**Kick-off: three-arm delta picker robot, mechanics only**

Packaging-line builders keep asking us for a large delta robot that they can fit with their own drives. They pick food packs off a belt, turn them and set them in trays. Many of their grippers also need a second driven rotation. We expect to sell 40 a year.

What it must do:
- Carry 3 kg over a working diameter of 1800 mm, with at least 220 mm of height at the rim and 400 mm at the centre.
- Accelerate 3 kg at 2.5 g at the rim, and repeat within ±0.5 mm.
- Give the tool two independent rotations without wind-up: 12 N m on one, 5 N m on the other.
- Withstand 450 N downward at the tool face.

What it must fit:
- Tool face: ISO 9409-1-40-4-M6.
- Three arm servos: 2 kW, 3000 rpm, 6.4 N m rated, 14 N m peak, with brake; flange FF165, shaft 24 x 50.
- Rotation servos: 0.75 kW with flange FF115 and shaft 19 x 40; 0.4 kW with pilot 70, four M6 on 90 mm and shaft 14 x 30. Both run at 3000 rpm.
- It hangs under the customer's frame on M16 bolts. Without motors, nothing may rise more than 350 mm above the mounting face.
- Mass without motors: 110 kg at most, which is what the frames allow.

Conditions:
- Two-shift picking at 5 to 40 °C, above packed food, with a daily damp wipe-down. Lubricants must be food grade.
- Flexing motor cables are our customers' commonest line stop. We want none.
- If the control fails and all drives run away at full speed, the mechanics must stop themselves and drop nothing. Repair within a shift is acceptable.
- A damaged rod must be changed at the line in 15 minutes with hand tools.

Works cost should stay under €15,000, bought parts included. Processes and suppliers are open.

## Design

**What the brief fixes**

The hard corners are the rim of the working space, where joints bend most, and the runaway, where all three arms move together. I place the working space about 1030 to 1280 mm under the shoulder axes, with a bowl that gives 450 mm at the centre.

**1. Rods long enough for the sideways reach**

When the platform is 900 mm to one side of an arm, that arm's rods tilt by asin(900/1300) = 43.8°. The joints allow 46°. Rods of 1200 mm would need 48.6°, so the rods are 1300 mm. With 545 mm arms, the far shoulder must reach 1687 mm to the opposite lower rim. Arm and rod together give 1846 mm.

**2. Rotation motors on the head, not on the platform**

Motors on the platform make the shortest drive. However, the two gearboxes alone weigh 3.5 kg, more than the payload, and their cables would flex at every pick. Both motors therefore stay on the head and drive through telescopic shafts.

Two shafts side by side would need a gear stage on the platform. I nest them, so both end on the tool's centre line. Between the cardan centres the shafts span 994 to 1535 mm in use and bend 42°. The outer cardans allow 46° and the inner universal joints 45°. Raising the working space by 100 mm would need just over 45°, so it stays where it is.

**3. Two top drives beside each other**

Stacking both drives on the centre line would add a 70 mm gearbox and a 75 mm adapter, for 458 mm in all. Instead, the outer shaft's drive stands 124 mm off centre and works through a pair of gears with 60 and 64 teeth. The tallest adapter then ends 313 mm above the plate.

**4. Torque on each axis**

| Axis | Need | Motor through reducer | Reducer and structure |
|---|---|---|---|
| Shoulder | about 80 N m for weight and payload (estimate) | 6.4 x 35 = 224 N m, peak 490 N m, before losses | gearbox 250 N m rated, 500 N m peak |
| Outer rotation | 12 N m, limited to 15 | 2.39 x 10 x 64/60 = 25 N m | gearbox 20 x 64/60 = 21 N m |
| Inner rotation | 5 N m, limited to 6 | 1.27 x 10 = 12.7 N m | gearbox 12 N m, ball spline 31 N m |

Between cardans bent 42°, the shafts' torque rises by up to 1/cos 42° = 1.35, to 20 and 8 N m.

The shoulder gearbox's own pair of 100 mm angular-contact bearings carries the arm. Its 35:1 ratio gives 514°/s at 3000 rpm.

**5. Light arms and rods**

The arm is a carbon tube, 85 mm with a 2 mm wall. At about 460 N m after losses, 386 N m reaches the hub end: 386,000/10,570 mm³ = 37 MPa.

The rods are carbon, 28 x 25 mm. Taking 70 GPa, one buckles at π² x 70,000 x 11,000/1300² = 4.5 kN, against an estimated 1.2 kN at 3 g and about 12/(6 x cos 35°) = 2.4 kN in a runaway stop. Aluminium rods of that size would be as stiff but add 1 kg over the six.

**6. Joints that cannot come apart**

Ball cups held by springs are cheap and quick to change, but a collision can throw a rod into the food. I use captive rolling joints. Each cross shaft turns in two angular-contact bearings shimmed to no end play, and each rod eye has a double-row bearing in a 7075 fork.

One M5 screw clamps the ears, spacers and inner ring with 6 kN. At a friction of 0.125 on two faces this holds 1.5 kN, more than the rod's 1.2 kN in picking. In a runaway stop the joint can slip; pin, fork and bearings must be worked out for that, and enlarged if too weak. Two hex keys release a rod.

**7. A square tube for the outer telescope**

A ball spline hollow enough for the 38.5 mm nut holder of the inner telescope would be large and expensive. A 44 mm square aluminium tube between four acetal rollers does the job with simpler parts. Eccentric axles take out the play and later the wear. A slit acetal ring steadies the tube's far end. The inner telescope carries less torque and fits a standard 16 mm ball spline.

**8. The telescope as runaway stop**

Polyurethane buffers stop a single arm 50° up and 90° down, though it can reach both only once the other two have come down. When all three arms move together, the telescope reaches its end first, so that is where the energy must go.

Rubber alone would throw the arms back. At each end 60 mm of rigid foam crushes instead, in four layers. The lower pad gives 1905 mm² x 6.3 MPa = 12 kN over 43 mm. I estimate 300 J of motion, with the motors still pushing at 2.7 kN: 300/(12 - 2.7) = 32 mm. Three layers would be used up by that; the fourth leaves 11 mm in reserve.

At the long end, 30 mm of softer polyurethane comes first. The arms can sink onto it unharmed when the brakes are released. Each cardan's needle cups see 6 kN each, against a static rating of 8.5 kN.

**9. Head and platform**

The head plate is 28 mm 6061, about 15 kg. In steel it would add 28 kg and take an estimated 98 kg robot past 110 kg. The platform is 6061, pocketed to a 3 mm skin, with 6 mm webs from the bearing seats to its central bowl.

**Making, at 40 a year**

- No mould or casting pattern pays back, so metal fittings are turned and milled from bar and plate. This asks for round blanks, open pockets and cutter-sized corners.
- 6061: plate, brackets, hubs, elbows, platform, housings. 7075: joint forks, rod ends, cardan forks, hollow shaft.
- 303 stainless: cross shafts, joint pins, bushes and roller axles, turned.
- 42CrMo4: the two gears, turned, hobbed and broached.
- 16MnCr5: cardan pins, case-hardened and ground.
- Acetal rollers and guide rings: turned. Foam pads: cut from sheet.
- Carbon tubes: bought to length and bonded in jigs, which hold arms and rods parallel within 0.05° and within 0.05 mm of length.
- Bought: five gearboxes, ball spline, universal joints, bearings, buffers and fasteners.

**Cables and hoses**

All five motors stand still, so their leads run along the frame. The head has an M8 earth screw. A vacuum hose can be clipped along one arm, with an M5 thread in the platform rim for its last clip.

**Assembly and service**

1. Dowel the brackets to the head plate; add stop blocks, gearboxes and motor adapters.
2. Bond the arms, fit their cross shafts and forks, and screw them to the gearboxes.
3. Build the hollow shaft into its housing and add the wheel. Set the housing on the head plate; add lid and both top drives, then the head fork.
4. Bond the telescope parts, insert the tube and cap, and set each roller through its hole in the guide housing. Drop in the inner telescope.
5. Hang the telescope, then fit the platform and tool flange.
6. Fit the six rods last.

The spline nut is greased through a hole in the square tube at the home position.

**Check against the brief**

- 3 kg over 1800 mm: reach met, with 2° left at the rods, about 1.5° at the arms' lower buffers and 8 mm at the telescope's long end. Strength to be tested.
- Height: met, 250 mm at the rim (220 asked) and 450 mm at the centre (400 asked).
- 2.5 g at the rim: to be tested; I estimate 3 g.
- ±0.5 mm: to be tested. Gearbox backlash of 3 arcmin is 0.48 mm at the elbow, or ±0.24 mm. The rim enlarges it at the tool; the sum for all three arms must be worked out there, and gearboxes with less play fitted if it fails.
- 12 and 5 N m: gearbox ratings cover both; the universal joints at 42° are to be tested.
- Independent rotations without wind-up: met, each shaft has its own motor and turns endlessly.
- 450 N at the tool: to be tested.
- Tool and motor faces, M16 mounting: met, with four M6 on 40 mm; pilots of 130, 95 and 70 on circles of 165, 115 and 90 mm; 17.5 mm holes.
- 350 mm height: met, 313 mm.
- 110 kg: estimated at 98 kg, to be weighed.
- No flexing motor cables: met, all five motors stand still.
- Two-shift life: not shown; bearing life and roller wear have yet to be worked out.
- Temperature and wipe-down: to be tested. Food-grade lubricant: specified for all five gearboxes, every greased bearing, the universal joints, the two gears and the spline.
- Runaway: to be tested with the three arms moving together; missed where they run unevenly, since a cardan or rod joint can then reach its limit before any buffer. When one breaks there, safety cords must hold the rods, telescope and platform while each arm runs on to its own buffer; cords and buffers are to be tested in uneven runs. The cords' length, strength and fixing points have yet to be worked out, so that they catch what breaks and still leave every joint its full swing. The foam has 11 mm in reserve, but each shoulder gearbox may see 1100 N m, so its emergency rating must be confirmed. At the rim the stop pulls 36° off the hollow shaft's axis and puts about 20 kN sideways on its lower bearing, which must be confirmed too. If either rating falls short, a stronger gearbox or a larger bearing must go in, at more mass and cost.
- Repair within a shift: to be timed.
- Rod change: hand tools met; the 15 minutes to be tested, with the safety cords on.
- €15,000: not costed; all parts must be priced before release. Machining from stock, bought tubes and the roller-guided square tube serve it.

Still open: at the lower rim the guide ring is only 143 mm from the rollers, so the shaft can knock slightly; thicker shim tape must take up the play if it does. The spline needs grease every 100 km, an estimated 55 to 95 hours of picking, which buyers have yet to accept. Outside the working space a joint can reach its limit before any buffer, so the controller must keep the platform inside it; if it fails, the cords must hold.

The model that follows doesn't have the safety cords yet. They, the two ratings and the open sums above hold up its release.

design.py (build123d, millimetres) builds the pieces and their assembly, and ends with product, the parts list, where each made piece names the folder of its shop programs. Its other words: bodies: what moves as one, the first standing still; joins: how the copies of a body hold; joints: a tree, each at 0 in the pose drawn; stops: copies that meet at the end of a range; loops: pins that close a linkage; couples: gears, screws, belts and cables; order: each copy with the way it comes from, and how far; show: about six seconds of the product at work; stands: false if it is held, hung or bolted down; mounted: what a wall, door or bench holds; yearly: how many are made in a year; spec: the ratings, loads, sizes and flows of such a product; tools: tool points with their payload; tolerances: datums, sizes and fits that matter, by piece. Part 1 of 4:

FILE: design.py
"""Delta picker mechanics: three arms and two nested rotary axes, 1800 mm working diameter, 3 kg."""

from math import acos, asin, atan2, cos, degrees, hypot, pi, radians, sin, sqrt, tan

from build123d import *


# In a list of corners, a third number rounds the corner (above 0) or chamfers it (below 0).

# ---------------------------------------------------------------- Axes and links
ARM_WAYS = (90, 210, 330)
SHOULDER_RADIUS = 325
ARM_LENGTH = 545
ELBOW_DROP = 38  # cross shaft under the tube's axis
ARM_RISE = 1.4
ARM_UP, ARM_DOWN = 50, 90  # where the buffers meet the stop block
ROD_LENGTH = 1300
ROD_OFFSET = 90  # each rod from the arm's plane
ROD_TILT, CARDAN_BEND, UNIVERSAL_BEND = 46, 46, 45  # until a rod end meets the platform, until the forks meet, and as DIN 808 allows; the working space asks 44, 42 and 42
PLATFORM_RADIUS = 130
CENTRE_WAY = ARM_WAYS[2]  # the top drive and the cardans stand square to this arm
UPPER_CARDAN_Z = -5
LOWER_CARDAN_RISE = 34  # over the platform's cross shafts
REACH, WORK_TOP, WORK_HEIGHT, WORK_BOWL = 900, -60, 250, 450  # working space: radius, its top as a drop from where the platform stands, height at the rim and at the centre

ELBOW_RADIUS = SHOULDER_RADIUS + ARM_LENGTH * cos(radians(ARM_RISE)) + ELBOW_DROP * sin(radians(ARM_RISE))
ELBOW_Z = ARM_LENGTH * sin(radians(ARM_RISE)) - ELBOW_DROP * cos(radians(ARM_RISE))
ROD_LEAN = degrees(asin((ELBOW_RADIUS - PLATFORM_RADIUS) / ROD_LENGTH))
PLATFORM_Z = ELBOW_Z - ROD_LENGTH * cos(radians(ROD_LEAN))
CARDAN_SPAN = UPPER_CARDAN_Z - PLATFORM_Z - LOWER_CARDAN_RISE

# ---------------------------------------------------------------- Standard sizes
PITCH = {3: 0.5, 4: 0.7, 5: 0.8, 6: 1, 8: 1.25, 10: 1.5, 12: 1.75}
TAP_DRILL = {3: 2.5, 4: 3.3, 5: 4.2, 6: 5, 8: 6.8, 10: 8.5, 12: 10.2}
CLEARANCE = {3: 3.4, 4: 4.5, 5: 5.5, 6: 6.6, 8: 9, 10: 11, 12: 13.5}
COUNTERBORE = {4: 8, 5: 10, 6: 11, 8: 15, 10: 18}
CAP_HEAD = {4: (7, 3), 5: (8.5, 4), 6: (10, 5), 8: (13, 6), 10: (16, 8)}  # ISO 4762: head, key
BUTTON_HEAD = {5: (9.5, 3), 6: (10.5, 4), 8: (14, 5)}  # ISO 7380: head, key
SUNK_KEY = {4: 2.5, 5: 3, 12: 8}
SUNK_HEAD = 2.24  # ISO 10642: head over thread
LEAD_IN = 0.5
SLIP = 0.04  # off the diameter of a pilot
PUSH = 0.02  # off a pin or journal that is pushed in by hand, or on the seat of such a bearing
NIP = 0.01  # interference of a pressed bearing ring, which also gets retaining compound
SNUG = 0.02  # off the bore or seat that a dowel or key is pressed into
EASY = 0.03  # on the bore that a dowel slips into
CLOCKING = 0.1  # on the bore of a dowel beside a pilot
GLUE_GAP = 0.2  # on the diameter
SKIM = 0.5  # milled off each side of the square tube, where the rollers run
CLAMP_GAP = 0.2  # under a flange that clamps a bearing ring
SLIT = 2  # of an acetal ring that is sprung into its groove; it takes up the ring's growth with heat
DOWEL = 8
PIN = 4  # cross pins of the inner telescope

# Bearings: bore, outside, width
# Each is drawn as two rings, with its balls as a rib on the inner one, and without cage and seals
SHAFT_BEARING = (12, 24, 6)  # 7901 AC, angular contact: a pair back to back takes the side thrust of the tilted rods
EYE_BEARING = (8, 22, 11)  # 30/8, double row
ROLLER_BEARING = (10, 22, 6)  # 6900
HOLLOW_BEARING = (40, 62, 12)  # 71908 AC, angular contact: a pair back to back takes the force of the telescope's end stops
DRIVE_BEARING = (15, 28, 7)  # 6902
OUTPUT_BEARING = (15, 24, 5)  # 71802 AC, angular contact, a matched pair back to back
FLANGE_BEARING = (80, 96, 8)  # CRBS 808 UU, crossed rollers, sealed, with a grease groove in its outer ring
CARRIER_BEARING = (100, 125, 13)  # 71820, angular contact
INPUT_BEARING = (35, 62, 14)  # 6007
# The cardans turn in drawn cups, whose needles run on the pins. Each bears 8.5 kN at rest, and an end stop asks 6; the needles are drawn as one ring
GIMBAL_BEARING, CUP_WALL, CUP_SEAL, CUP_NIP = (14, 20, 14), 1, 3, 0.03  # BK 1414 RS, in a light-metal seat R6

# ---------------------------------------------------------------- Head; along an arm, then across it
PLATE_Z, PLATE_THICK = 98, 28
PLATE_HOLE = 130
PLATE_LOBE, PLATE_NOTCH = 428, 325
PLATE_MOTOR_SIDE, PLATE_LOBE_SIDE, PLATE_FREE_SIDE = -138, -48, 80
PLATE_CORNER, PLATE_WAIST = 20, 300
MOUNT_HOLE = 17.5  # M16, to the buyer's frame
MOUNT_HOLES = [(166, -115), (245, -115), (405, -115), (162, 52), (239, 52)]
PLATE_POCKETS = [(237, -35, 146, 40), (325, -107, 124, 42)]  # middle, length, width
PLATE_POCKET_DEPTH, PLATE_POCKET_CORNER = 20, 12
PLATE_SCREW, PLATE_SCREW_SEAT = 10, 17
EARTH_SCREW, EARTH_ANGLE = 8, 262  # the way it points, out of the front waist; its thread is masked for anodising

# From the shoulder axis: outward, then up
BRACKET_OFFSET, BRACKET_THICK, BRACKET_RADIUS = 60, 20, 102
BRACKET_BACK, BRACKET_HEEL, BRACKET_FRONT = -164, -14, 89
BRACKET_SCREWS = (-151, -117, -61, 75)
BRACKET_DOWELS = (-134, 53)
BRACKET_ZERO_HOLE, BRACKET_ZERO_ANGLES = 6, (255, 285)
TYPE_PLATE, TYPE_PLATE_AT = (40, 80, 0.8), (-139, 26)

STOP_THICK, STOP_RADIUS, STOP_FOOT, STOP_TOE = 30, 60, -83, 6
STOP_SCREWS = (-121, -47)
STOP_TIE, STOP_TIE_X, STOP_TIE_Y, STOP_TIE_PITCH = 12, -94, 15, 57
STOP_ZERO_HOLES = [(-143, 72), (-66, 70), (-28, 77)]
STOP_TIES = [(STOP_TIE_X, STOP_TIE_Y + k * STOP_TIE_PITCH) for k in (-1, 0, 1)]
SPACER_WIDTH = 24
SPACER_LENGTH = BRACKET_OFFSET - STOP_THICK / 2

# Shoulder gearbox, from its output face toward the motor
GEARBOX_PILOT, GEARBOX_FLANGE, GEARBOX_BODY, GEARBOX_NECK, GEARBOX_SPIGOT = 140, 176, 146, 112, 90
GEARBOX_NOSE, GEARBOX_SEAT, GEARBOX_FLANGE_THICK, GEARBOX_SPLIT, GEARBOX_SHOULDER, GEARBOX_LENGTH = 15, 37, 10, 81, 100, 132
GEARBOX_CIRCLE, GEARBOX_SCREWS, GEARBOX_COVER_CIRCLE = 162, 24, 132
OUTPUT_CIRCLE, OUTPUT_RECESS = 80, 50  # ISO 9409-1-80, 11 M8 and a dowel
OUTPUT_STAGE = (28, 112, 39, 22, 16)  # sun, ring, from, width, planet pin
INPUT_STAGE = (15, 90, 87, 12, 12)
CLAMP_HUB, MOTOR_SHAFT = 62, 24  # IEC 60072 shaft end 24 x 50, which goes with flange FF165
CLAMP_SCREW_OFFSET = (CLAMP_HUB + MOTOR_SHAFT) / 4
SPIGOT = 3  # length of the gearboxes' pilots

ADAPTER_SQUARE, ADAPTER_THICK, ADAPTER_CORNER, ADAPTER_BORE = 142, 30, 12, 68
MOTOR_PILOT, MOTOR_PILOT_DEPTH, MOTOR_CIRCLE = 130, 5, 165  # IEC 60072 flange FF165
ADAPTER_CIRCLE, ADAPTER_SCREW_SEAT, ADAPTER_KEY_Z = 108, 10, 14
ADAPTER_ANGLES = [22.5 + 45 * k for k in range(1, 8)]  # the clamp screw's key passes through the eighth place

# ---------------------------------------------------------------- Upper arm; x along the tube
ARM_TUBE, ARM_TUBE_BORE = 85, 81
HUB_NECK, HUB_HALF, HUB_RADIUS, HUB_BLANK, HUB_CONE_END = 88, 43, 54, 70, 29
HUB_SPIGOT, HUB_HOLLOW, HUB_HOLLOW_END = 50, 74, 56
HUB_POCKET, HUB_FLOOR, HUB_POST, HUB_PILOT = 96, 14, 22, 4
HUB_ZERO_HOLES = [(65, 20), (65, -20)]
BUFFER, BUFFER_X = 40, 30
COVER, COVER_THICK, COVER_LIP, COVER_GAP = 105, 3, 3, 0.1
HUB_POST_TOP = HUB_HALF + COVER_GAP - COVER_LIP

ELBOW_REACH = 40  # from the tube's end to the cross shaft
ELBOW_COLLAR, ELBOW_BOSS, ELBOW_SLANT = 7, 15, 23
ELBOW_SHOULDER_Z, ELBOW_CHIN_Z, ELBOW_RELIEF_Z, ELBOW_RELIEF_CORNER = -21, -44, -14, 11
ELBOW_SPIGOT, ELBOW_HOLLOW, ELBOW_HOLLOW_END = 40, 74, 15
ELBOW_PLUG_OFFSET, ELBOW_PLUG_DEPTH = 10, 21  # the grease hole runs up from the chin, past the cross shaft and into the side of its bore
ARM_TUBE_LENGTH = ARM_LENGTH - ELBOW_REACH - HUB_NECK

# ---------------------------------------------------------------- Rods and their joints
EAR = 66  # end faces of elbow and platform, from the arm's plane
CROSS_SHAFT, CROSS_BORE, CROSS_SOCKET = 16, 18, 17  # the bore holds the food-grade grease of both bearings, whose seals face outward
CROSS_HALF = EAR - SHAFT_BEARING[2]
SHIM = (SHAFT_BEARING[1] - 0.1, CROSS_BORE, 0.2)  # under each outer ring, picked from 0.1 to 0.3 for no end play
FORK_RADIUS, FORK_HALF, FORK_SLOT, FORK_THROAT, FORK_BLANK = 15, 16.5, 15, 15.5, 45
# An M5 screw of class 12.9 clamps fork and inner ring against the end of the cross shaft with 8 to 11 kN
FORK_SEAT, FORK_SPIGOT_END, FORK_SCREW_SEAT = ROD_OFFSET - EAR, 45, 21
JOINT_HEAD, JOINT_HEAD_THICK, BUSH_HEAD, BUSH_HEAD_THICK = 22, 2.5, 16, 3
# An M5 screw of class 10.9 clamps head, ears, spacers and inner ring solid with 6 kN, so that friction carries the rod's force
JOINT_PIN, JOINT_PIN_END, BUSH_SPIGOT = EYE_BEARING[0], 12, 3
JOINT_KEY, JOINT_KEY_DEPTH = 4, 4  # a hex key holds the pin while its screw is turned
EYE_SPACER = (12, JOINT_PIN + 0.05, (FORK_SLOT - EYE_BEARING[2]) / 2)
ROD_TUBE, ROD_TUBE_BORE = 28, 25
EYE_RADIUS, EYE_HALF, EYE_BLANK = 14.5, 6.5, 32
NECK_CRANK, NECK_Z, NECK_CORNER, BLADE_END, CONE_END, ROD_SEAT = 5, 22, 5.5, 26, 42, 46
ROD_END_TAPER = (8, 20)  # from the blank to the tube's diameter
ROD_SPIGOT, ROD_HOLLOW, EYE_LIP_BORE = 30, 20, 19

# ---------------------------------------------------------------- Platform; z from its cross shafts
PLATFORM, PLATFORM_HALF, PLATFORM_EDGE = 318, 14, 12
BOWL_MOUTH, BOWL_WALL = 88, 4
NOTCH_BACK, NOTCH_CORNER = 100, 8
PLATFORM_SKIN, PLATFORM_RIM, PLATFORM_RIB, PLATFORM_WEB = 3, 9, 13, 6  # pockets underneath
GREASE_PLUG_ANGLE = 19  # each plug's hole opens into a cross shaft's bore
RIM_PLUG_ANGLE = 264  # it closes a thread for the buyer's hose clip
RETAINER, RETAINER_THICK, RETAINER_CIRCLE = 118, 4, 107
SHIELD_GAP, SHIELD_RELIEF = 0.5, 0.6  # the bowl's lip and the retainer reach over the flange bearing's seals, this close to what turns
DRAIN, FLANGE_PLUG_ANGLE = 5, 15  # holes that empty the bowl past the flange bearing, and the way of that bearing's grease plug
TOOL_BOSS, TOOL_RECESS, TOOL_CIRCLE, TOOL_DOWEL = 50, 25, 40, 6  # ISO 9409-1-40-4-M6
TOOL_DISC, TOOL_DISC_THICK, TOOL_THICK, TOOL_PILOT, TOOL_SCREW_CIRCLE = 85, 5, 16, 30, 66

# ---------------------------------------------------------------- Cardans; z from a joint's centre toward the fork's base
YOKE_OUTER, YOKE_INNER, YOKE_TIP, YOKE_BASE, YOKE_WINDOW = 72, 53.5, 13, 61, 63
YOKE_KNEE, YOKE_SWEEP, YOKE_NECK, YOKE_ROOT, YOKE_ROOT_CORNER = 45, 55, 66, 20, 22
YOKE_PIN_SEAT, YOKE_FLAT, YOKE_FLAT_END = 68, 54, 19  # each arm has a flat inside, for its thrust washer
THRUST_WASHER, GIMBAL_END_PLAY = (26, 14.2, 1.5), 0.06
GIMBAL_SHIM = (*THRUST_WASHER[:2], 0.3)  # behind each washer, picked from 0.1 to 0.5 to centre the ring and set that play
RING_BORE, RING, RING_HALF, RING_LIP_BORE = 74, 108, 13, 16
WASHER_FACE = YOKE_FLAT - GIMBAL_SHIM[2] - THRUST_WASHER[2]
RING_FLAT = WASHER_FACE - GIMBAL_END_PLAY / 2
GIMBAL_PIN, GIMBAL_HEAD, GIMBAL_HEAD_THICK = GIMBAL_BEARING[0], 18, 3
GIMBAL_LOCK, GIMBAL_GROOVE, GIMBAL_GROOVE_WIDTH = 61, 12, 6  # a set screw in the tip of each arm bears in the pin's groove
GIMBAL_RELIEF, GIMBAL_RELIEF_WIDTH = 13.4, 1.3  # under the head, for the grinding wheel
HEAD_FORK_TOP, HEAD_FORK_HALF, HEAD_FORK_SHOULDER, HEAD_FORK_CIRCLE, HEAD_FORK_SEAT = 87, 39, 22, 58, 69
HEAD_FORK_HOLE, HEAD_FORK_HOLES, HEAD_FORK_HOLE_Z, HEAD_FORK_SPOT, HEAD_FORK_SPOT_DEPTH = 6, (-16, 16), 78, 10, 12
HEAD_FORK_POCKET, HEAD_FORK_POCKET_Z, HEAD_FORK_POCKET_FLOOR = (40, 28, 5.5), 54, 64  # width, height, corner
UPPER_FORK_HUB, UPPER_FORK_END, UPPER_FORK_SCREW_Z, UPPER_FORK_SCREW_SEAT = 82, 84, 75, 36
SLEEVE, SLEEVE_END, SLEEVE_SOCKET, SLEEVE_FLOOR, THROAT = 84, 131, 80, 70, 54
JOURNAL_END = YOKE_NECK + FLANGE_BEARING[2]
UNIVERSAL, UNIVERSAL_BORE, UNIVERSAL_HALF, UNIVERSAL_FLOOR, UNIVERSAL_PIN_Z = 28, 14, 30, 17, 24  # DIN 808, 14 x 28 x 60
UNIVERSAL_BLOCK, UNIVERSAL_EAR, UNIVERSAL_TRUNNION = 16, 5, 6
DOG, DOG_THICK, DOG_SLOT, DOG_OFFSET = 20, 6, (6, 3), 1.5  # the slot is off centre, so a tool's tang goes in one way only
SPACER_SLEEVE, SPACER_SLEEVE_BORE = 17.8, 15.1
OUTPUT_NUT, OUTPUT_RELIEF, OUTPUT_RELIEF_WIDTH = (OUTPUT_BEARING[0], 25, 9, 1), 13.4, 4  # KMK 2: thread, outside, thickness, pitch

# ---------------------------------------------------------------- Telescopes
SQUARE, SQUARE_WALL, SQUARE_CORNER, SQUARE_LENGTH = 44, 2, 6, 785
SOCKET_CORNER, TUBE_WAY, TUBE_WAY_CORNER = 3.5, 46, 6  # holes that the square tube is bonded in, and that it passes through
GREASE_PORT = 8  # at the home position it stands just over the guide cap, in front of the spline's nipple
TELESCOPE_TUBE, TELESCOPE_LINER, TELESCOPE_BORE, TELESCOPE_LENGTH = 78, 74, 73, 710  # the slider runs in a hard-anodised liner
GUIDE, GUIDE_WALL, GUIDE_NECK, GUIDE_NECK_END, GUIDE_CONE_END, GUIDE_LENGTH = 122, 2.5, 89, 27, 63, 182
GUIDE_VENT, GUIDE_VENT_Z = 14, 85
GLUE_HOLE, GLUE_HOLE_Z, GLUE_HOLE_ANGLE = 6, 16, 275  # the epoxy goes in here
GUIDE_FLOOR, GUIDE_TUBE_END = 59, 129  # the round tube reaches on into the housing

# Axis 4 passes through four rollers in the guide cap; z down from the top of the housing
CAP_FLANGE, CAP_SCREW_DROP = 4, 8
CAP_PILOT, CAGE_DEPTH, CAGE_SLOT = 3, 37, 38
ROLLER, ROLLER_WIDTH, ROLLER_BORE, ROLLER_SEAT = 30, 37.5, 19, 6.5
AXLE, AXLE_END, AXLE_TIP, AXLE_TIP_END, AXLE_SLOT = 12, 38, 9, 24, 2  # ends from the roller's middle
AXLE_DROP, AXLE_SPOT = 21, 16.5
AXLE_ACCESS, AXLE_LOCK, AXLE_SCREW = 8, 26, 16  # each axle is turned through a hole in the housing and locked from the top of the cap, with the tube in place
AXLE_THROW, AXLE_TURN = 0.4, 5  # each axle is an eccentric, turned so many degrees past touching and locked; it takes up wear too

# The telescope is the end stop when all three arms run away together: 300 J at full speed, and the servos push on with 2.7 kN
# At each end, 60 mm of rigid PMI foam (200 kg/m3, 6.3 MPa) crushes by 43 mm at a steady 12 kN, which takes 510 J. It is renewed after such a crash
# At the long end, 30 mm of cellular polyurethane (0.65 g/cm3) comes first, and takes 75 J in 20 mm without harm: the arms sink on it when the brakes are released
PAD_LAYER, PAD_LAYERS, BUFFER_LAYERS, PAD_GAP = 15, 4, 2, 1  # the gap lets the upper ones come off the square tube sideways
END_BUFFER, LOWER_PAD, LOWER_PAD_BORE = 71, 61, 36
STOP_PLATE, STOP_PLATE_THICK, STOP_PLATE_CIRCLE = 94, 5, 80
COLLAR, COLLAR_SOCKET, COLLAR_WEB, COLLAR_CUP, COLLAR_SCREW_Z, COLLAR_SCREW_SEAT = 71, 19, 3, 13, 8, 30
COLLAR_LENGTH = COLLAR_SOCKET + COLLAR_WEB + COLLAR_CUP

# The slider is a slit ring at the collar's far end, 143 mm or more from the rollers. Shim tape under it, 0.1 to 0.5 thick, sets its play and takes up wear
SLIDER_WIDTH, SLIDER_SEAT, SLIDER_BEAD, SLIDER_SHIM, SLIDER_PLAY = 18, 66, 68, 0.2, 0.1
BEAD, LOOSE, VENT = 2, 0.1, 6  # width of the bead that holds a slit ring; play of a ring on its seat; holes that air passes

# Axis 5 passes through a ball spline, whose nut a steady holds in the middle of the square tube
# With the circlip out, nut, shaft and inner slider draw out of the bonded tube; the steady is slit, and springs off
SPLINE, SPLINE_BORE, SPLINE_BALL, SPLINE_GROOVE_DEPTH = 16, 11, 2.5, 0.9
SPLINE_NUT, SPLINE_NUT_LENGTH, SPLINE_KEY, SPLINE_OIL_HOLE = 31, 50, (3.5, 3.5, 17.5, 2), 2
NUT_MIDDLE = 861  # over the lower cardan
NIPPLE, NIPPLE_HOLE = (3.2, 3.5), 3.13  # it is driven in over the nut's oil hole, and greased with a needle nozzle every 100 km of travel
CIRCLIP, CIRCLIP_GROOVE, CIRCLIP_GROOVE_WIDTH, CIRCLIP_MARGIN = (3.2, 1.2), 32.7, 1.3, 3  # DIN 472, 31 x 1.2
NUT_SHIM = (SPLINE_NUT - 0.1, 25, 0.3)  # picked from 0.1 to 0.5 for no end play
INNER_TUBE, INNER_BORE, PLUG_SEAT = 30, 27, 46
INNER_SLIDER_LENGTH, INNER_SLIDER_PLAY, SLIDER_PIN = 25, 0.4, 24
HOLDER, HOLDER_BORE, HOLDER_SOCKET, HOLDER_JOURNAL, HOLDER_BEAD, HOLDER_SHOULDER = 38.5, 27.5, 25, 34, 35.4, 3
KEYWAY_RELIEF, KEYWAY_RUN = 5, 12  # the slotting tool runs out into this hole, so far past the nut's middle
STEADY_LENGTH, STEADY_PLAY, STEADY_END_PLAY = 20, 0.5, 0.3

GUIDE_Z = SLEEVE_SOCKET + TELESCOPE_LENGTH - GUIDE_TUBE_END  # over the lower cardan
STOP_PLATE_Z = GUIDE_Z + GUIDE_LENGTH - CAGE_DEPTH - STOP_PLATE_THICK
HOLDER_Z = NUT_MIDDLE - SPLINE_NUT_LENGTH / 2 - HOLDER_SHOULDER - HOLDER_SOCKET
SQUARE_END = YOKE_NECK + SQUARE_LENGTH  # under the upper cardan
SPLINE_LENGTH = SQUARE_END - UNIVERSAL_FLOOR
INNER_TUBE_LENGTH = HOLDER_Z + HOLDER_SOCKET - PLUG_SEAT
STROKE_IN = CARDAN_SPAN - SQUARE_END - COLLAR_WEB - PAD_LAYERS * PAD_LAYER - SLEEVE_FLOOR
STROKE_OUT = STOP_PLATE_Z - (PAD_LAYERS + BUFFER_LAYERS) * PAD_LAYER + SQUARE_END - COLLAR_SOCKET - CARDAN_SPAN
# The inner telescope has more stroke at each end than the pads can give, so it never bottoms
INNER_STROKE_IN = CARDAN_SPAN - SQUARE_END - SLEEVE_FLOOR
INNER_STROKE_OUT = NUT_MIDDLE - SPLINE_NUT_LENGTH / 2 + SQUARE_END - INNER_SLIDER_LENGTH - CARDAN_SPAN

# ---------------------------------------------------------------- Top drive; z from the top of the head plate
MODULE, WHEEL_TEETH, PINION_TEETH, BACKLASH, GEAR_WIDTH, GEAR_Z = 2, 64, 60, 0.04, 16, 78
PINION_X = -MODULE * (WHEEL_TEETH + PINION_TEETH) / 2
CASE_BACK, CASE_FRONT, CASE_HALF, CASE_HEIGHT, CASE_CORNER, LID_THICK = -135, 76, 82, 100, 6, 14
CASE_BULGE, CASE_BULGE_Z, CASE_BULGE_FLOOR = 70, 71, 76
LID_PAD, LID_PAD_EDGE = 12, 6
CASE_WALL, CASE_SIDE_WALL, CASE_FLOOR, CASE_BOSS, CASE_BOSS_TOP, CASE_BORE, CASE_GEAR_ROOM = 8, 11, 8, 78, 66, 56, 64
CASE_POST, CASE_CUTTER, CASE_SPIGOT = 11, 11, PLATE_HOLE - 0.1
CASE_SCREWS = [(x, y) for x in (CASE_BACK + CASE_POST, CASE_FRONT - CASE_POST) for y in (CASE_POST - CASE_HALF, CASE_HALF - CASE_POST)]
CASE_DOWEL, CASE_DOWELS = 5, [(-113, -76), (51, 74)]
CASE_DOWEL_LINE = degrees(atan2(CASE_DOWELS[1][1] - CASE_DOWELS[0][1], CASE_DOWELS[1][0] - CASE_DOWELS[0][0]))
LID_SCREW_SEAT, LID_COUNTERBORE, LID_HOLE = 5.5, 17, 64
FACET_FROM, FACET_TO, FACET_LOW, FACET_HIGH, FACET_ANGLE = -92, 30, 38, 74, 9
RIB_GROOVES, RIB_GROOVE, RIB_DEPTH, SEAM = (22, 46, 70, 90), 6, 2, 3
SIDE_GROOVES = (-95, 51)
CASE_PLUGS = [(-32, 58), (-58, 34), (8, 34)]
CASE_HOLES, CASE_HOLE_Z, LID_HOLE_Z = (-104, 40), 28, 8
WHEEL_HUB, PINION_HUB, PINION_HUB_LENGTH, GEAR_HOLE, GEAR_HOLE_CIRCLE = 56, 40, 24, 24, 86
WHEEL_KEY, PINION_KEY, DRIVE_KEY = (12, 8, 22, 5), (6, 6, 22, 3.5), (5, 5, 20, 3)  # DIN 6885: width, height, length, depth in the shaft
HOLLOW_FLANGE, HOLLOW_FLANGE_THICK, HOLLOW_SPIGOT, HOLLOW_BORE, HOLLOW_COLLAR, HOLLOW_THREAD = 78, 22, 4, 24, 47, 11
HOLLOW_Z = UPPER_CARDAN_Z + HEAD_FORK_TOP - PLATE_Z - PLATE_THICK  # its flange's face
HOLLOW_TOP = GEAR_Z + GEAR_WIDTH + HOLLOW_THREAD
END_WASHER, PINION_RECESS, PINION_RECESS_DEPTH = (28, 9, 3), 30, 12  # DIN 440
# The lock nut clamps wheel, inner rings and spacer against the shaft's collar with 10 kN; friction holds 55 N m, so the key only clocks the wheel
LOCK_NUT = (HOLLOW_BEARING[0], 58, 9, 1.5)  # KMK 8: thread, outside, thickness, pitch; its own screw locks it
HOLLOW_SPACER, HOLLOW_SPACER_BORE = 46, 40.1  # faced to suit the housing, for a light preload of the bearings
DRIVE_SHAFT, DRIVE_SHAFT_TOP = 20, 158
DRIVE_SHAFT_END = UPPER_CARDAN_Z + UNIVERSAL_FLOOR - PLATE_Z - PLATE_THICK
PEDESTAL, PEDESTAL_HEIGHT, PEDESTAL_EDGE, PEDESTAL_CIRCLE, PEDESTAL_SEAT, PEDESTAL_ROOF = 106, 32, 12, 92, 14, 10
PEDESTAL_FLOAT = 0.4  # its gearbox centres on the drive shaft before the screws are tightened

TOP_RATIO = 10  # both rotary gearboxes
SQUARE_GEARBOX, SQUARE_GEARBOX_CORNER, SQUARE_GEARBOX_LENGTH = 74, 7, 70
SQUARE_PILOT, SQUARE_CIRCLE, SQUARE_SHAFT, SQUARE_SPIGOT, SQUARE_TOP_CIRCLE = 50, 70, 20, 40, 54
TOWER, TOWER_CORNER, TOWER_HEIGHT, TOWER_TAPER, TOWER_FLANGE, TOWER_FLANGE_THICK, TOWER_FLANGE_CORNER = 84, 9, 75, 4, 110, 8, 4
TOWER_BORE, TOWER_FLOOR, TOWER_PILOT, TOWER_CIRCLE, TOWER_SHAFT = 66, 10, 95, 115, 19  # IEC 60072 flange FF115
ROUND_STEPS = [(70, 40), (82, 50), (64, 74), (56, 121)]  # diameter, up to
ROUND_FLANGES = [(68, 12, 74, 90), (58, 10, 109, 121)]  # square, corner, from, to
ROUND_LENGTH = ROUND_STEPS[-1][1]
ROUND_PILOT, ROUND_CIRCLE, ROUND_SPIGOT, ROUND_TOP_CIRCLE = 40, 52, 26, 36
CROWN_NECK, CROWN_STEPS, CROWN_HEIGHT = 54, [(66, 8, 19), (74, 6, 29), (80, 4, 39)], 46  # square, corner, from
CROWN_BORE, CROWN_FLOOR, CROWN_PILOT, CROWN_CIRCLE, CROWN_SHAFT = 46, 8, 70, 90, 14  # 80 mm servo flange
TOWER_SHAFT_LENGTH, CROWN_SHAFT_LENGTH, TOP_PILOT_DEPTH = 40, 30, 3.5  # the motors' shafts are 19 x 40 and 14 x 30
KEY_HOLE, CLAMP_FROM_TIP, CLAMP_HALF = 8, 8, 11  # for the clamp screw's key
TOWER_KEY_Z, CROWN_KEY_Z = TOWER_HEIGHT - TOWER_SHAFT_LENGTH + CLAMP_FROM_TIP, CROWN_HEIGHT - CROWN_SHAFT_LENGTH + CLAMP_FROM_TIP

UP = (Align.CENTER, Align.CENTER, Align.MIN)
DOWN = (Align.CENTER, Align.CENTER, Align.MAX)


# ================================================================ Sketches and holes
def polar(radius, angle):
    return radius * cos(radians(angle)), radius * sin(radians(angle))


def circle_of(diameter, count, start=0):
    return [polar(diameter / 2, start + 360 * k / count) for k in range(count)]


def spun(point, angle):
    (x, y), (c, s) = point[:2], polar(1, angle)
    return (x * c - y * s, x * s + y * c, *point[2:])


def each_arm(points):
    return [spun(p, way) for way in ARM_WAYS for p in points]


def tangent(point, radius, side, centre=(0, 0)):
    """Where a line from point touches the circle, anticlockwise (1) or clockwise (-1) of the point."""
    x, y = point[0] - centre[0], point[1] - centre[1]
    u, v = polar(radius, degrees(atan2(y, x) + side * acos(radius / hypot(x, y))))
    return centre[0] + u, centre[1] + v


def outline(corners, plane=Plane.XY, circle=None):
    """A sketch through the corners, joined to a circle (centre, radius) if there is one."""
    with BuildSketch(plane) as sketch:
        Polygon(*[c[:2] for c in corners], align=None)
        for u, v, *edge in corners:
            if edge:
                corner = sketch.vertices().sort_by_distance((u, v, 0))[0]
                fillet(corner, edge[0]) if edge[0] > 0 else chamfer(corner, -edge[0])
        if circle:
            with Locations(circle[0]):
                Circle(circle[1])
    return sketch.sketch


def square(side, corner):
    return [(side / 2 * u, side / 2 * v, corner) for u, v in ((1, 1), (-1, 1), (-1, -1), (1, -1))]


def turned(section, mode=Mode.ADD):
    """Revolves corners (radius, z) about Z."""
    revolve(outline(section, Plane.XZ), Axis.Z, mode=mode)


def turned_along_x(section, mode=Mode.ADD):
    revolve(outline([(x, r, *edge) for r, x, *edge in section]), Axis.X, mode=mode)


def on(way, points):
    """Places for holes that start at the points, on a face that looks along way."""
    return Locations(*[Plane(origin=p, z_dir=way) for p in points])


def level(points, z, way=1):
    return on((0, 0, way), [(x, y, z) for x, y in points])


def around(radius, z, angles):
    return Locations(*[Plane(origin=(*polar(radius, a), z), z_dir=(*polar(1, a), 0)) for a in angles])


def drilled(d, depth):
    Cylinder(d / 2, depth, align=DOWN, mode=Mode.SUBTRACT)


def sunk(d, top):
    Cone(d / 2, top / 2, (top - d) / 2, align=DOWN, mode=Mode.SUBTRACT)


def seat(d, depth):
    drilled(d, depth)
    sunk(d, d + 2 * LEAD_IN)


def tap_drill_depth(size, depth):
    return depth + 3 * PITCH[size]


def tapped(size, depth, blind=True):
    drilled(size, depth)
    if blind:
        drilled(TAP_DRILL[size], tap_drill_depth(size, depth))


def counterbored(size, depth, head_depth):
    drilled(CLEARANCE[size], depth)
    drilled(COUNTERBORE[size], head_depth)


def countersunk(size, depth):
    drilled(CLEARANCE[size], depth)
    sunk(CLEARANCE[size], SUNK_HEAD * size)


def tube(outside, bore, length):
    with BuildPart() as part:
        with BuildSketch():
            Circle(outside / 2)
            Circle(bore / 2, mode=Mode.SUBTRACT)
        extrude(amount=length)
    return part.part


def recess(diameter, start, end, outside):
    """A groove round Z, from an outside diameter down to its own."""
    turned([(diameter / 2, start), (outside / 2 + 1, start), (outside / 2 + 1, end), (diameter / 2, end)], Mode.SUBTRACT)


def key_outline(key, shaft, z):
    """The floor of a DIN 6885 seat on the +X side of a shaft."""
    width, _, length, depth = key
    with BuildSketch(Plane.YZ.offset(shaft / 2 - depth)) as slot:
        with Locations((0, z)):
            SlotOverall(length, width - SNUG, rotation=90)
    return slot.sketch


def key_seat(key, shaft, z):
    extrude(key_outline(key, shaft, z), key[3] + 1, mode=Mode.SUBTRACT)


def keyway_top(key, shaft):
    return shaft / 2 - key[3] + key[1] + 0.3


def keyway(key, shaft, start, end):
    with Locations((0, 0, start)):
        Box(keyway_top(key, shaft), key[0], end - start, align=(Align.MIN, Align.CENTER, Align.MIN), mode=Mode.SUBTRACT)


# ================================================================ Standard parts
def socket(key, top, depth):
    extrude(outline([polar(key / sqrt(3), 60 * k) for k in range(6)], Plane.XY.offset(top)), -depth, dir=(0, 0, 1), mode=Mode.SUBTRACT)


def make_cap_screw(size, length):
    head, key = CAP_HEAD[size]
    with BuildPart() as part:
        turned([(0, -length), (size / 2, -length, -size / 10), (size / 2, 0), (head / 2, 0), (head / 2, size, -size / 10), (0, size)])
        socket(key, size, 0.55 * size)
    return part.part


def make_sunk_screw(size, length):
    head = SUNK_HEAD * size
    with BuildPart() as part:
        turned([(0, -length), (size / 2, -length, -size / 10), (size / 2, (size - head) / 2), (head / 2, 0), (0, 0)])
        socket(SUNK_KEY[size], 0, 0.45 * size)
    return part.part


def make_button_screw(size, length):
    head, key = BUTTON_HEAD[size]
    high = 0.55 * size
    with BuildPart() as part:
        with BuildSketch(Plane.XZ):
            with BuildLine():
                Polyline((0.2 * head, high), (0, high), (0, -length), (0.4 * size, -length), (size / 2, size / 10 - length), (size / 2, 0), (head / 2, 0), (head / 2, 0.15 * high))
                RadiusArc((0.2 * head, high), (head / 2, 0.15 * high), 0.6 * head)
            make_face()
        revolve(axis=Axis.Z)
        socket(key, high, 0.6 * high)
    return part.part


def make_set_screw(size, length):
    with BuildPart() as part:
        turned([(0, -length), (size / 2, -length, -size / 10), (size / 2, 0), (0, 0)])
        socket(size / 2, 0, 0.4 * length)
    return part.part


def make_dowel(d, length):
    with BuildPart() as part:
        turned([(0, 0), (d / 2, 0, -d / 10), (d / 2, length, -d / 10), (0, length)])
    return part.part


def make_diamond_pin(d, length):
    """The second pin of a pair; its upper half is relieved along X, toward the round one."""
    with BuildPart() as part:
        add(make_dowel(d, length))
        with BuildSketch(Plane.XY.offset(length)):
            Circle(d)
            Polygon((0.4 * d, 0), (0, 0.75 * d), (-0.4 * d, 0), (0, -0.75 * d), align=None, mode=Mode.SUBTRACT)
        extrude(amount=-length / 2, mode=Mode.SUBTRACT)
    return part.part


def make_spring_pin(length):
    # drawn as it sits, squeezed to its hole and without its slit
    return tube(PIN, PIN - 1.6, length)


def make_key(key):
    width, height, length, _ = key
    with BuildPart() as part:
        with BuildSketch(Plane.YZ):
            SlotOverall(length, width, rotation=90)
        extrude(amount=height)
    return part.part


def raceway(bearing):
    return bearing[0] + 0.32 * (bearing[1] - bearing[0])


def ball_track(bearing, start, play):
    top, middle, half = raceway(bearing) / 2 + 0.15 * (bearing[1] - bearing[0]) + play, bearing[2] / 2, bearing[2] / 5 + play
    return [(start, middle - half), (top, middle - half), (top, middle + half), (start, middle + half)]


def make_inner_ring(bearing):
    bore, outside, width = bearing[0] / 2, raceway(bearing) / 2, bearing[2]
    with BuildPart() as part:
        turned([(bore, 0, -0.3), (outside, 0), *ball_track(bearing, outside, 0), (outside, width), (bore, width, -0.3)])
    return part.part


def make_outer_ring(bearing):
    bore, outside, width = raceway(bearing) / 2 + 0.2, bearing[1] / 2, bearing[2]
    with BuildPart() as part:
        turned([(bore, 0), (outside, 0, -0.3), (outside, width, -0.3), (bore, width), *reversed(ball_track(bearing, bore, 0.05))])
    return part.part


def make_lip_seal(bearing, width=7):
    """Drawn free: the shaft opens its lip."""
    bore, outside = bearing[0] / 2, bearing[1] / 2
    with BuildPart() as part:
        turned([(bore + 1, 0), (outside, 0), (outside, width), (outside - 2, width), (outside - 2, 2), (bore + 3, 2), (bore + 2, width - 1), (bore - 1, width - 1), (bore - 1, width - 3)])
    return part.part


def make_needle_cup():
    bore, outside, width = GIMBAL_BEARING[0] / 2 + 0.05, GIMBAL_BEARING[1] / 2, GIMBAL_BEARING[2]
    with BuildPart() as part:
        turned([(0, 0), (outside, 0, 0.8), (outside, width, 0.8), (bore, width), (bore, width - CUP_SEAL), (outside - CUP_WALL, width - CUP_SEAL), (outside - CUP_WALL, CUP_WALL), (0, CUP_WALL)])
    return part.part


def make_needles():
    return tube(GIMBAL_BEARING[1] - 2 * CUP_WALL - LOOSE, GIMBAL_BEARING[0], GIMBAL_BEARING[2] - CUP_SEAL - CUP_WALL - LOOSE)


def make_lock_nut(nut):
    thread, outside, thick, pitch = nut
    with BuildPart() as part:
        turned([(thread / 2, 0, -pitch / 2), (outside / 2, 0, -2 * pitch), (outside / 2, thick), (thread / 2, thick)])
        with PolarLocations(outside / 2, 4):
            Box(2 * pitch + 2, 4 * pitch, thick, align=UP, mode=Mode.SUBTRACT)
    return part.part


def make_circlip():
    """Drawn as it sits in its groove, with its gap toward -X."""
    width, thick = CIRCLIP
    lugs = [polar(CIRCLIP_GROOVE / 2 - width, 180 + side * 30) for side in (1, -1)]
    with BuildPart() as part:
        with BuildSketch():
            Circle(CIRCLIP_GROOVE / 2)
            with Locations((-width / 4, 0)):
                Circle(CIRCLIP_GROOVE / 2 - 0.75 * width, mode=Mode.SUBTRACT)
            Polygon((0, 0), polar(CIRCLIP_GROOVE, 150), polar(CIRCLIP_GROOVE, 210), align=None, mode=Mode.SUBTRACT)
            with Locations(*lugs):
                Circle(0.7 * width)
                Circle(0.3 * width, mode=Mode.SUBTRACT)
        extrude(amount=thick)
    return part.part


def make_nipple():
    # its ball and spring are left out
    radius, length = NIPPLE[0] / 2, NIPPLE[1]
    with BuildPart() as part:
        turned([(0.5, -length), (radius, -length, -0.2), (radius, 0), (radius - 0.3, 0), (0.5, -0.8)])
    return part.part


def make_buffer():
    with BuildPart() as part:
        turned([(0, -10), (3, -10, -0.6), (3, 0), (BUFFER / 2, 0), (BUFFER / 2, STOP_RADIUS - HUB_RADIUS, 2), (0, STOP_RADIUS - HUB_RADIUS)])
    return part.part


# ================================================================ Head
WAIST_CORNER = (-PLATE_MOTOR_SIDE - PLATE_FREE_SIDE / 2) / cos(radians(30))
PLATE_OUTLINE = each_arm([(PLATE_LOBE, PLATE_MOTOR_SIDE, PLATE_CORNER), (PLATE_LOBE, PLATE_LOBE_SIDE, PLATE_CORNER), (PLATE_NOTCH, PLATE_LOBE_SIDE, PLATE_CORNER),
                          (PLATE_NOTCH, PLATE_FREE_SIDE, PLATE_CORNER), (WAIST_CORNER, PLATE_FREE_SIDE, PLATE_WAIST)])
BRACKET_LINE = -BRACKET_OFFSET - BRACKET_THICK / 2
PLATE_SCREWS = each_arm([(SHOULDER_RADIUS + x, BRACKET_LINE) for x in BRACKET_SCREWS] + [(SHOULDER_RADIUS + x, 0) for x in STOP_SCREWS])
PLATE_DOWELS = each_arm([(SHOULDER_RADIUS + x, BRACKET_LINE) for x in BRACKET_DOWELS])
PLATE_TAPS = [spun(p, CENTRE_WAY) for p in CASE_SCREWS]
EARTH_WAY = (*polar(1, EARTH_ANGLE), 0)
WAIST_CENTRE = spun((WAIST_CORNER + PLATE_WAIST * tan(radians(30)), PLATE_FREE_SIDE + PLATE_WAIST), ARM_WAYS[1])
EARTH_AT = (WAIST_CENTRE[0] - PLATE_WAIST * EARTH_WAY[0], WAIST_CENTRE[1] - PLATE_WAIST * EARTH_WAY[1], PLATE_THICK / 2)


def plate_pockets():
    with BuildSketch(Plane.XY.offset(PLATE_THICK)) as sketch:
        for r, t, length, width in PLATE_POCKETS:
            with Locations(*[Rot(0, 0, way) * Pos(r, t) for way in ARM_WAYS]):
                RectangleRounded(length, width, PLATE_POCKET_CORNER)
    return sketch.sketch


def make_head_plate():
    with BuildPart() as part:
        extrude(outline(PLATE_OUTLINE), PLATE_THICK)
        extrude(plate_pockets(), -PLATE_POCKET_DEPTH, mode=Mode.SUBTRACT)
        with level([(0, 0)], PLATE_THICK):
            seat(PLATE_HOLE, PLATE_THICK)
        with level(each_arm(MOUNT_HOLES), PLATE_THICK):
            drilled(MOUNT_HOLE, PLATE_THICK)
        with level(PLATE_SCREWS, PLATE_THICK):
            counterbored(PLATE_SCREW, PLATE_THICK, PLATE_THICK - PLATE_SCREW_SEAT)
        with level(PLATE_DOWELS, PLATE_THICK):
            drilled(DOWEL + EASY, PLATE_THICK)
        with level(PLATE_TAPS, PLATE_THICK):
            tapped(8, 18)
        with on(EARTH_WAY, [Vector(EARTH_AT) + Vector(EARTH_WAY)]):
            tapped(EARTH_SCREW, 17)
    return part.part


def bracket_outline():
    front, heel = (BRACKET_FRONT, PLATE_Z), (BRACKET_BACK, BRACKET_HEEL)
    start, end = tangent(heel, BRACKET_RADIUS, 1), tangent(front, BRACKET_RADIUS, -1)
    with BuildSketch() as sketch:
        with BuildLine():
            Polyline(end, front, (BRACKET_BACK, PLATE_Z), heel, start)
            ThreePointArc(start, (0, -BRACKET_RADIUS), end)
        make_face()
    return sketch.sketch


GEARBOX_HOLES = circle_of(GEARBOX_CIRCLE, GEARBOX_SCREWS, 180 / GEARBOX_SCREWS)
BRACKET_ZERO_HOLES = [polar(GEARBOX_CIRCLE / 2, a) for a in BRACKET_ZERO_ANGLES]


def make_gearbox_bracket():
    with BuildPart() as part:
        extrude(bracket_outline(), BRACKET_THICK)
        with level([(0, 0)], BRACKET_THICK):
            seat(GEARBOX_PILOT, BRACKET_THICK)
        with level(GEARBOX_HOLES, BRACKET_THICK):
            tapped(6, 13)
        with level(BRACKET_ZERO_HOLES, BRACKET_THICK):
            drilled(BRACKET_ZERO_HOLE, BRACKET_THICK)
        with level(STOP_TIES, BRACKET_THICK):
            tapped(STOP_TIE, BRACKET_THICK, blind=False)
        with on((0, 1, 0), [(x, PLATE_Z, BRACKET_THICK / 2) for x in BRACKET_SCREWS]):
            tapped(PLATE_SCREW, 21)
        with on((0, 1, 0), [(x, PLATE_Z, BRACKET_THICK / 2) for x in BRACKET_DOWELS]):
            seat(DOWEL - SNUG, 12)
    return part.part


STOP_KNEE = STOP_RADIUS * tan(radians(90 - ARM_UP) / 2)
STOP_OUTLINE = [(BRACKET_BACK, PLATE_Z), (BRACKET_BACK, BRACKET_HEEL), (-STOP_RADIUS - STOP_TOE, STOP_FOOT), (-STOP_RADIUS, STOP_FOOT),
                (-STOP_RADIUS, STOP_KNEE, STOP_RADIUS), (0, STOP_KNEE + STOP_RADIUS * tan(radians(ARM_UP))), (0, PLATE_Z)]


def make_stop_block():
    with BuildPart() as part:
        extrude(outline(STOP_OUTLINE), STOP_THICK)
        with level(STOP_TIES, 0, -1):
            countersunk(STOP_TIE, STOP_THICK)
        with level(STOP_ZERO_HOLES, 0, -1):
            tapped(8, 16)
        with on((0, 1, 0), [(x, PLATE_Z, STOP_THICK / 2) for x in STOP_SCREWS]):
            tapped(PLATE_SCREW, 21)
    return part.part


SPACER_HOLES = [(0, k * STOP_TIE_PITCH) for k in (-1, 0, 1)]


def spacer_outline():
    with BuildSketch() as sketch:
        SlotCenterToCenter(2 * STOP_TIE_PITCH, SPACER_WIDTH, rotation=90)
    return sketch.sketch


def make_stop_spacer():
    with BuildPart() as part:
        extrude(spacer_outline(), SPACER_LENGTH)
        with level(SPACER_HOLES, SPACER_LENGTH):
            drilled(CLEARANCE[STOP_TIE], SPACER_LENGTH)
    return part.part


def type_plate_outline():
    with BuildSketch() as sketch:
        RectangleRounded(*TYPE_PLATE[:2], 2)
    return sketch.sketch


def make_type_plate():
    with BuildPart() as part:
        extrude(type_plate_outline(), TYPE_PLATE[2])
    return part.part


ADAPTER_HOLES = [polar(ADAPTER_CIRCLE / 2, a) for a in ADAPTER_ANGLES]


def make_motor_adapter():
    with BuildPart() as part:
        extrude(outline(square(ADAPTER_SQUARE, ADAPTER_CORNER)), ADAPTER_THICK)
        with level([(0, 0)], ADAPTER_THICK):
            seat(MOTOR_PILOT, MOTOR_PILOT_DEPTH)
            drilled(ADAPTER_BORE, ADAPTER_THICK)
        with level([(0, 0)], 0, -1):
            seat(GEARBOX_SPIGOT, SPIGOT + LEAD_IN)
        with level(ADAPTER_HOLES, ADAPTER_THICK):
            counterbored(5, ADAPTER_THICK, ADAPTER_THICK - ADAPTER_SCREW_SEAT)
        with level(circle_of(MOTOR_CIRCLE, 4, 45), ADAPTER_THICK):
            tapped(10, ADAPTER_THICK, blind=False)
        with on((1, 0, 0), [(ADAPTER_SQUARE / 2, CLAMP_SCREW_OFFSET, ADAPTER_KEY_Z)]):
            tapped(10, 13, blind=False)
            drilled(TAP_DRILL[10], ADAPTER_SQUARE / 2)
    return part.part


# ================================================================ Shoulder gearbox
# A bought unit. Its teeth are drawn as pitch circles, and its planets stand still on their carriers
OUTPUT_HOLES = circle_of(OUTPUT_CIRCLE, 12)[1:]

CARRIER_BEARING_Z = (GEARBOX_SEAT - 1 - CARRIER_BEARING[2], OUTPUT_STAGE[2] + OUTPUT_STAGE[3] + 3)
INPUT_BEARING_Z = GEARBOX_SHOULDER + 4
MESH_PLAY = 0.2


def planet_places(stage):
    return circle_of((stage[0] + stage[1]) / 2, 3)


def make_planet(stage):
    sun, ring, _, width, pin = stage
    return tube((ring - sun) / 2 - MESH_PLAY, pin + 0.05, width)


def make_gearbox_housing():
    pilot, bore, ring, flange_top = (GEARBOX_PILOT - SLIP) / 2, CARRIER_BEARING[1] / 2, OUTPUT_STAGE[1] / 2, GEARBOX_SEAT + GEARBOX_FLANGE_THICK
    ring_from, ring_to = CARRIER_BEARING_Z[0] + CARRIER_BEARING[2], CARRIER_BEARING_Z[1]
    with BuildPart() as part:
        turned([(bore, GEARBOX_NOSE), (pilot, GEARBOX_NOSE, -1), (pilot, GEARBOX_SEAT), (GEARBOX_FLANGE / 2, GEARBOX_SEAT), (GEARBOX_FLANGE / 2, flange_top, -1), (GEARBOX_BODY / 2, flange_top),
                (GEARBOX_BODY / 2, GEARBOX_SPLIT), (bore, GEARBOX_SPLIT), (bore, ring_to), (ring, ring_to), (ring, ring_from), (bore, ring_from)])
        with level(GEARBOX_HOLES, flange_top):
            drilled(CLEARANCE[6], GEARBOX_FLANGE_THICK)
    return part.part


def make_gearbox_input_housing():
    ring, bore, spigot, top = INPUT_STAGE[1] / 2, INPUT_BEARING[1] / 2, (GEARBOX_SPIGOT - SLIP) / 2, GEARBOX_LENGTH + SPIGOT
    with BuildPart() as part:
        turned([(ring, GEARBOX_SPLIT), (GEARBOX_BODY / 2, GEARBOX_SPLIT), (GEARBOX_BODY / 2, GEARBOX_SHOULDER, 4), (GEARBOX_NECK / 2, GEARBOX_SHOULDER), (GEARBOX_NECK / 2, GEARBOX_LENGTH - 14),
                (GEARBOX_NECK / 2 + 5, GEARBOX_LENGTH - 14), (GEARBOX_NECK / 2 + 5, GEARBOX_LENGTH), (spigot, GEARBOX_LENGTH), (spigot, top, -LEAD_IN), (bore, top), (bore, INPUT_BEARING_Z),
                (bore - 3, INPUT_BEARING_Z), (bore - 3, GEARBOX_SHOULDER), (ring, GEARBOX_SHOULDER)])
        with level(circle_of(GEARBOX_COVER_CIRCLE, 8, 22.5), GEARBOX_SHOULDER):
            drilled(11, 7)
        with level(circle_of(GEARBOX_COVER_CIRCLE, 8, 22.5), GEARBOX_SHOULDER - 7):
            add(make_cap_screw(6, 6))
        with level(ADAPTER_HOLES, GEARBOX_LENGTH):
            tapped(5, 13, blind=False)
    return part.part


def make_output_carrier():
    sun, ring, start, width, pin = OUTPUT_STAGE
    end = CARRIER_BEARING_Z[1] + CARRIER_BEARING[2] + 1
    with BuildPart() as part:
        turned([(0, 6), (OUTPUT_RECESS / 2, 6), (OUTPUT_RECESS / 2, 0, -LEAD_IN), (CARRIER_BEARING[0] / 2, 0, -1), (CARRIER_BEARING[0] / 2, end), (CARRIER_BEARING[0] / 2 - 5, end),
                (CARRIER_BEARING[0] / 2 - 5, end - 8), (sun / 2 + 2, end - 8), (sun / 2 + 2, start - 0.1), (10, start - 0.1), (10, start - 12), (0, start - 12)])
        with level(planet_places(OUTPUT_STAGE), start + width + 0.1):
            drilled((ring - sun) / 2 + 2, width + 0.2)
        with level(planet_places(OUTPUT_STAGE), start - 1):
            Cylinder(pin / 2, width + 2, align=UP)
        with level(circle_of((sun + ring) / 2 - 6, 3, 60), end):
            drilled(18, end - GEARBOX_NOSE - 8)
        with level(OUTPUT_HOLES, 0, -1):
            tapped(8, 15, blind=False)
        with level([(OUTPUT_CIRCLE / 2, 0)], 0, -1):
            seat(DOWEL - SNUG, 11)
    return part.part


def make_first_carrier():
    sun, start = (OUTPUT_STAGE[0] - MESH_PLAY) / 2, OUTPUT_STAGE[2]
    top, disc = INPUT_STAGE[2] - 0.1, (INPUT_STAGE[0] + INPUT_STAGE[1]) / 4 + 9
    with BuildPart() as part:
        turned([(0, start - 11), (9.97, start - 11, -1), (9.97, start), (sun, start), (sun, top - 7), (disc, top - 7), (disc, top), (0, top)])
        with level(planet_places(INPUT_STAGE), top):
            Cylinder(INPUT_STAGE[4] / 2, INPUT_STAGE[3] + 0.6, align=UP)
    return part.part


def clamp_hub(diameter, start, end, bore, bottom):
    """The slit hub that grips the motor's shaft, with the head of its screw."""
    z, offset, size = (start + end) / 2, (diameter + bore) / 4, (diameter - bore) / 4
    with Locations((0, 0, start)):
        Cylinder(diameter / 2, end - start, align=UP)
    with level([(0, 0)], end):
        seat(bore, end - bottom)
    with Locations((0, 0, start + 1)):
        Box(1.5, diameter, end - start, align=(Align.CENTER, Align.MIN, Align.MIN), mode=Mode.SUBTRACT)
    with on((1, 0, 0), [(diameter / 2, offset, z)]):
        drilled(size + 1, diameter / 2 - size / 2)
    with on((1, 0, 0), [(size / 2, offset, z)]):
        Cylinder(size / 2, 0.6 * size, align=UP)
        Cylinder(0.3 * size, size, align=DOWN)


def make_input_shaft():
    sun, journal, hub = (INPUT_STAGE[0] - MESH_PLAY) / 2, INPUT_BEARING[0] / 2, GEARBOX_LENGTH + SPIGOT + 1
    with BuildPart() as part:
        turned([(0, INPUT_STAGE[2]), (sun, INPUT_STAGE[2]), (sun, GEARBOX_SHOULDER + 1), (journal + 3, GEARBOX_SHOULDER + 1), (journal + 3, INPUT_BEARING_Z), (journal, INPUT_BEARING_Z), (journal, hub), (0, hub)])
        clamp_hub(CLAMP_HUB, hub, GEARBOX_LENGTH + ADAPTER_THICK - MOTOR_PILOT_DEPTH - 1, MOTOR_SHAFT, INPUT_BEARING_Z + 1)
    return part.part


# ================================================================ Upper arm
ARM_SPIGOT = (ARM_TUBE_BORE - GLUE_GAP) / 2
HUB_BACK = -HUB_RADIUS - 1
HUB_SECTION = [(0, HUB_BACK), (HUB_BLANK, HUB_BACK), (HUB_BLANK, HUB_CONE_END), (ARM_TUBE / 2, HUB_NECK), (ARM_SPIGOT, HUB_NECK), (ARM_SPIGOT, HUB_NECK + HUB_SPIGOT, -1),
               (HUB_HOLLOW / 2, HUB_NECK + HUB_SPIGOT), (HUB_HOLLOW / 2, HUB_HOLLOW_END, 2), (0, HUB_HOLLOW_END)]


def hub_outline(plane=Plane.XY):
    end = HUB_NECK + HUB_SPIGOT + 1
    return outline([(0, -HUB_RADIUS), (end, -HUB_RADIUS), (end, HUB_RADIUS), (0, HUB_RADIUS)], plane, ((0, 0), HUB_RADIUS))


def make_arm_hub():
    with BuildPart() as part:
        turned_along_x(HUB_SECTION)
        extrude(hub_outline(Plane.XZ), HUB_HALF, both=True, mode=Mode.INTERSECT)
        revolve(outline([(0, -HUB_HALF), (0, -HUB_HALF - HUB_PILOT), ((OUTPUT_RECESS - SLIP) / 2, -HUB_HALF - HUB_PILOT, -LEAD_IN), ((OUTPUT_RECESS - SLIP) / 2, -HUB_HALF)]), Axis.Y)
        with on((0, 1, 0), [(0, HUB_HALF, 0)]):
            seat(HUB_POCKET, 2 * HUB_HALF - HUB_FLOOR)
        with on((0, 1, 0), [(0, HUB_POST_TOP, 0)]):
            Cylinder(HUB_POST / 2, HUB_POST_TOP + HUB_HALF, align=DOWN)
            tapped(6, 15)
        with on((0, -1, 0), [(x, -HUB_HALF, z) for x, z in OUTPUT_HOLES]):
            drilled(CLEARANCE[8], HUB_FLOOR)
        with on((0, -1, 0), [(OUTPUT_CIRCLE / 2, -HUB_HALF, 0)]):
            seat(DOWEL + CLOCKING, HUB_FLOOR)
        with on((0, 1, 0), [(x, HUB_HALF, z) for x, z in HUB_ZERO_HOLES]):
            tapped(6, 16, blind=False)
        for way in (1, -1):
            with level([(BUFFER_X, 0)], way * HUB_RADIUS, way):
                tapped(6, 21, blind=False)
    return part.part


COVER_SECTION = [(CLEARANCE[6] / 2, -COVER_LIP), (HUB_POCKET / 2 - 0.1, -COVER_LIP, -LEAD_IN), (HUB_POCKET / 2 - 0.1, 0), (COVER / 2, 0), (COVER / 2, COVER_THICK, -1.5), (CLEARANCE[6] / 2, COVER_THICK)]


def make_hub_cover():
    with BuildPart() as part:
        turned(COVER_SECTION)
    return part.part


def make_arm_tube():
    return tube(ARM_TUBE, ARM_TUBE_BORE, ARM_TUBE_LENGTH)


ELBOW_AXIS = (ELBOW_REACH, -ELBOW_DROP)
ELBOW_BOTTOM = -ELBOW_DROP - ELBOW_BOSS - 2
ELBOW_CHIN_END = tangent((ELBOW_COLLAR, ELBOW_CHIN_Z), ELBOW_BOSS, 1, ELBOW_AXIS)
ELBOW_PLUG_WAY = Vector(ELBOW_CHIN_END[0] - ELBOW_REACH, 0, ELBOW_CHIN_END[1] + ELBOW_DROP).normalized()
ELBOW_PLUG_AT = Vector(ELBOW_CHIN_END[0], 0, ELBOW_CHIN_END[1]) + ELBOW_PLUG_WAY.rotate(Axis.Y, 90) * ELBOW_PLUG_OFFSET


def elbow_end_outline(plane=Plane.XY):
    left, right = (-EAR, ELBOW_SHOULDER_Z), (EAR, ELBOW_SHOULDER_Z)
    return outline([left, (-EAR, ELBOW_BOTTOM), (EAR, ELBOW_BOTTOM), right, tangent(right, ARM_TUBE / 2, 1), (0, 0), tangent(left, ARM_TUBE / 2, -1)], plane, ((0, 0), ARM_TUBE / 2))


def elbow_side_outline(plane=Plane.XY):
    u, v = polar(ELBOW_BOSS, ELBOW_SLANT)
    nose, top, chin = (ELBOW_REACH + u, v - ELBOW_DROP), ARM_TUBE / 2 + 2, (ELBOW_COLLAR, ELBOW_CHIN_Z)
    brow = (nose[0] - (top - nose[1]) * tan(radians(ELBOW_SLANT)), top)
    return outline([(ELBOW_COLLAR, top), chin, ELBOW_CHIN_END, ELBOW_AXIS, nose, brow], plane, (ELBOW_AXIS, ELBOW_BOSS))
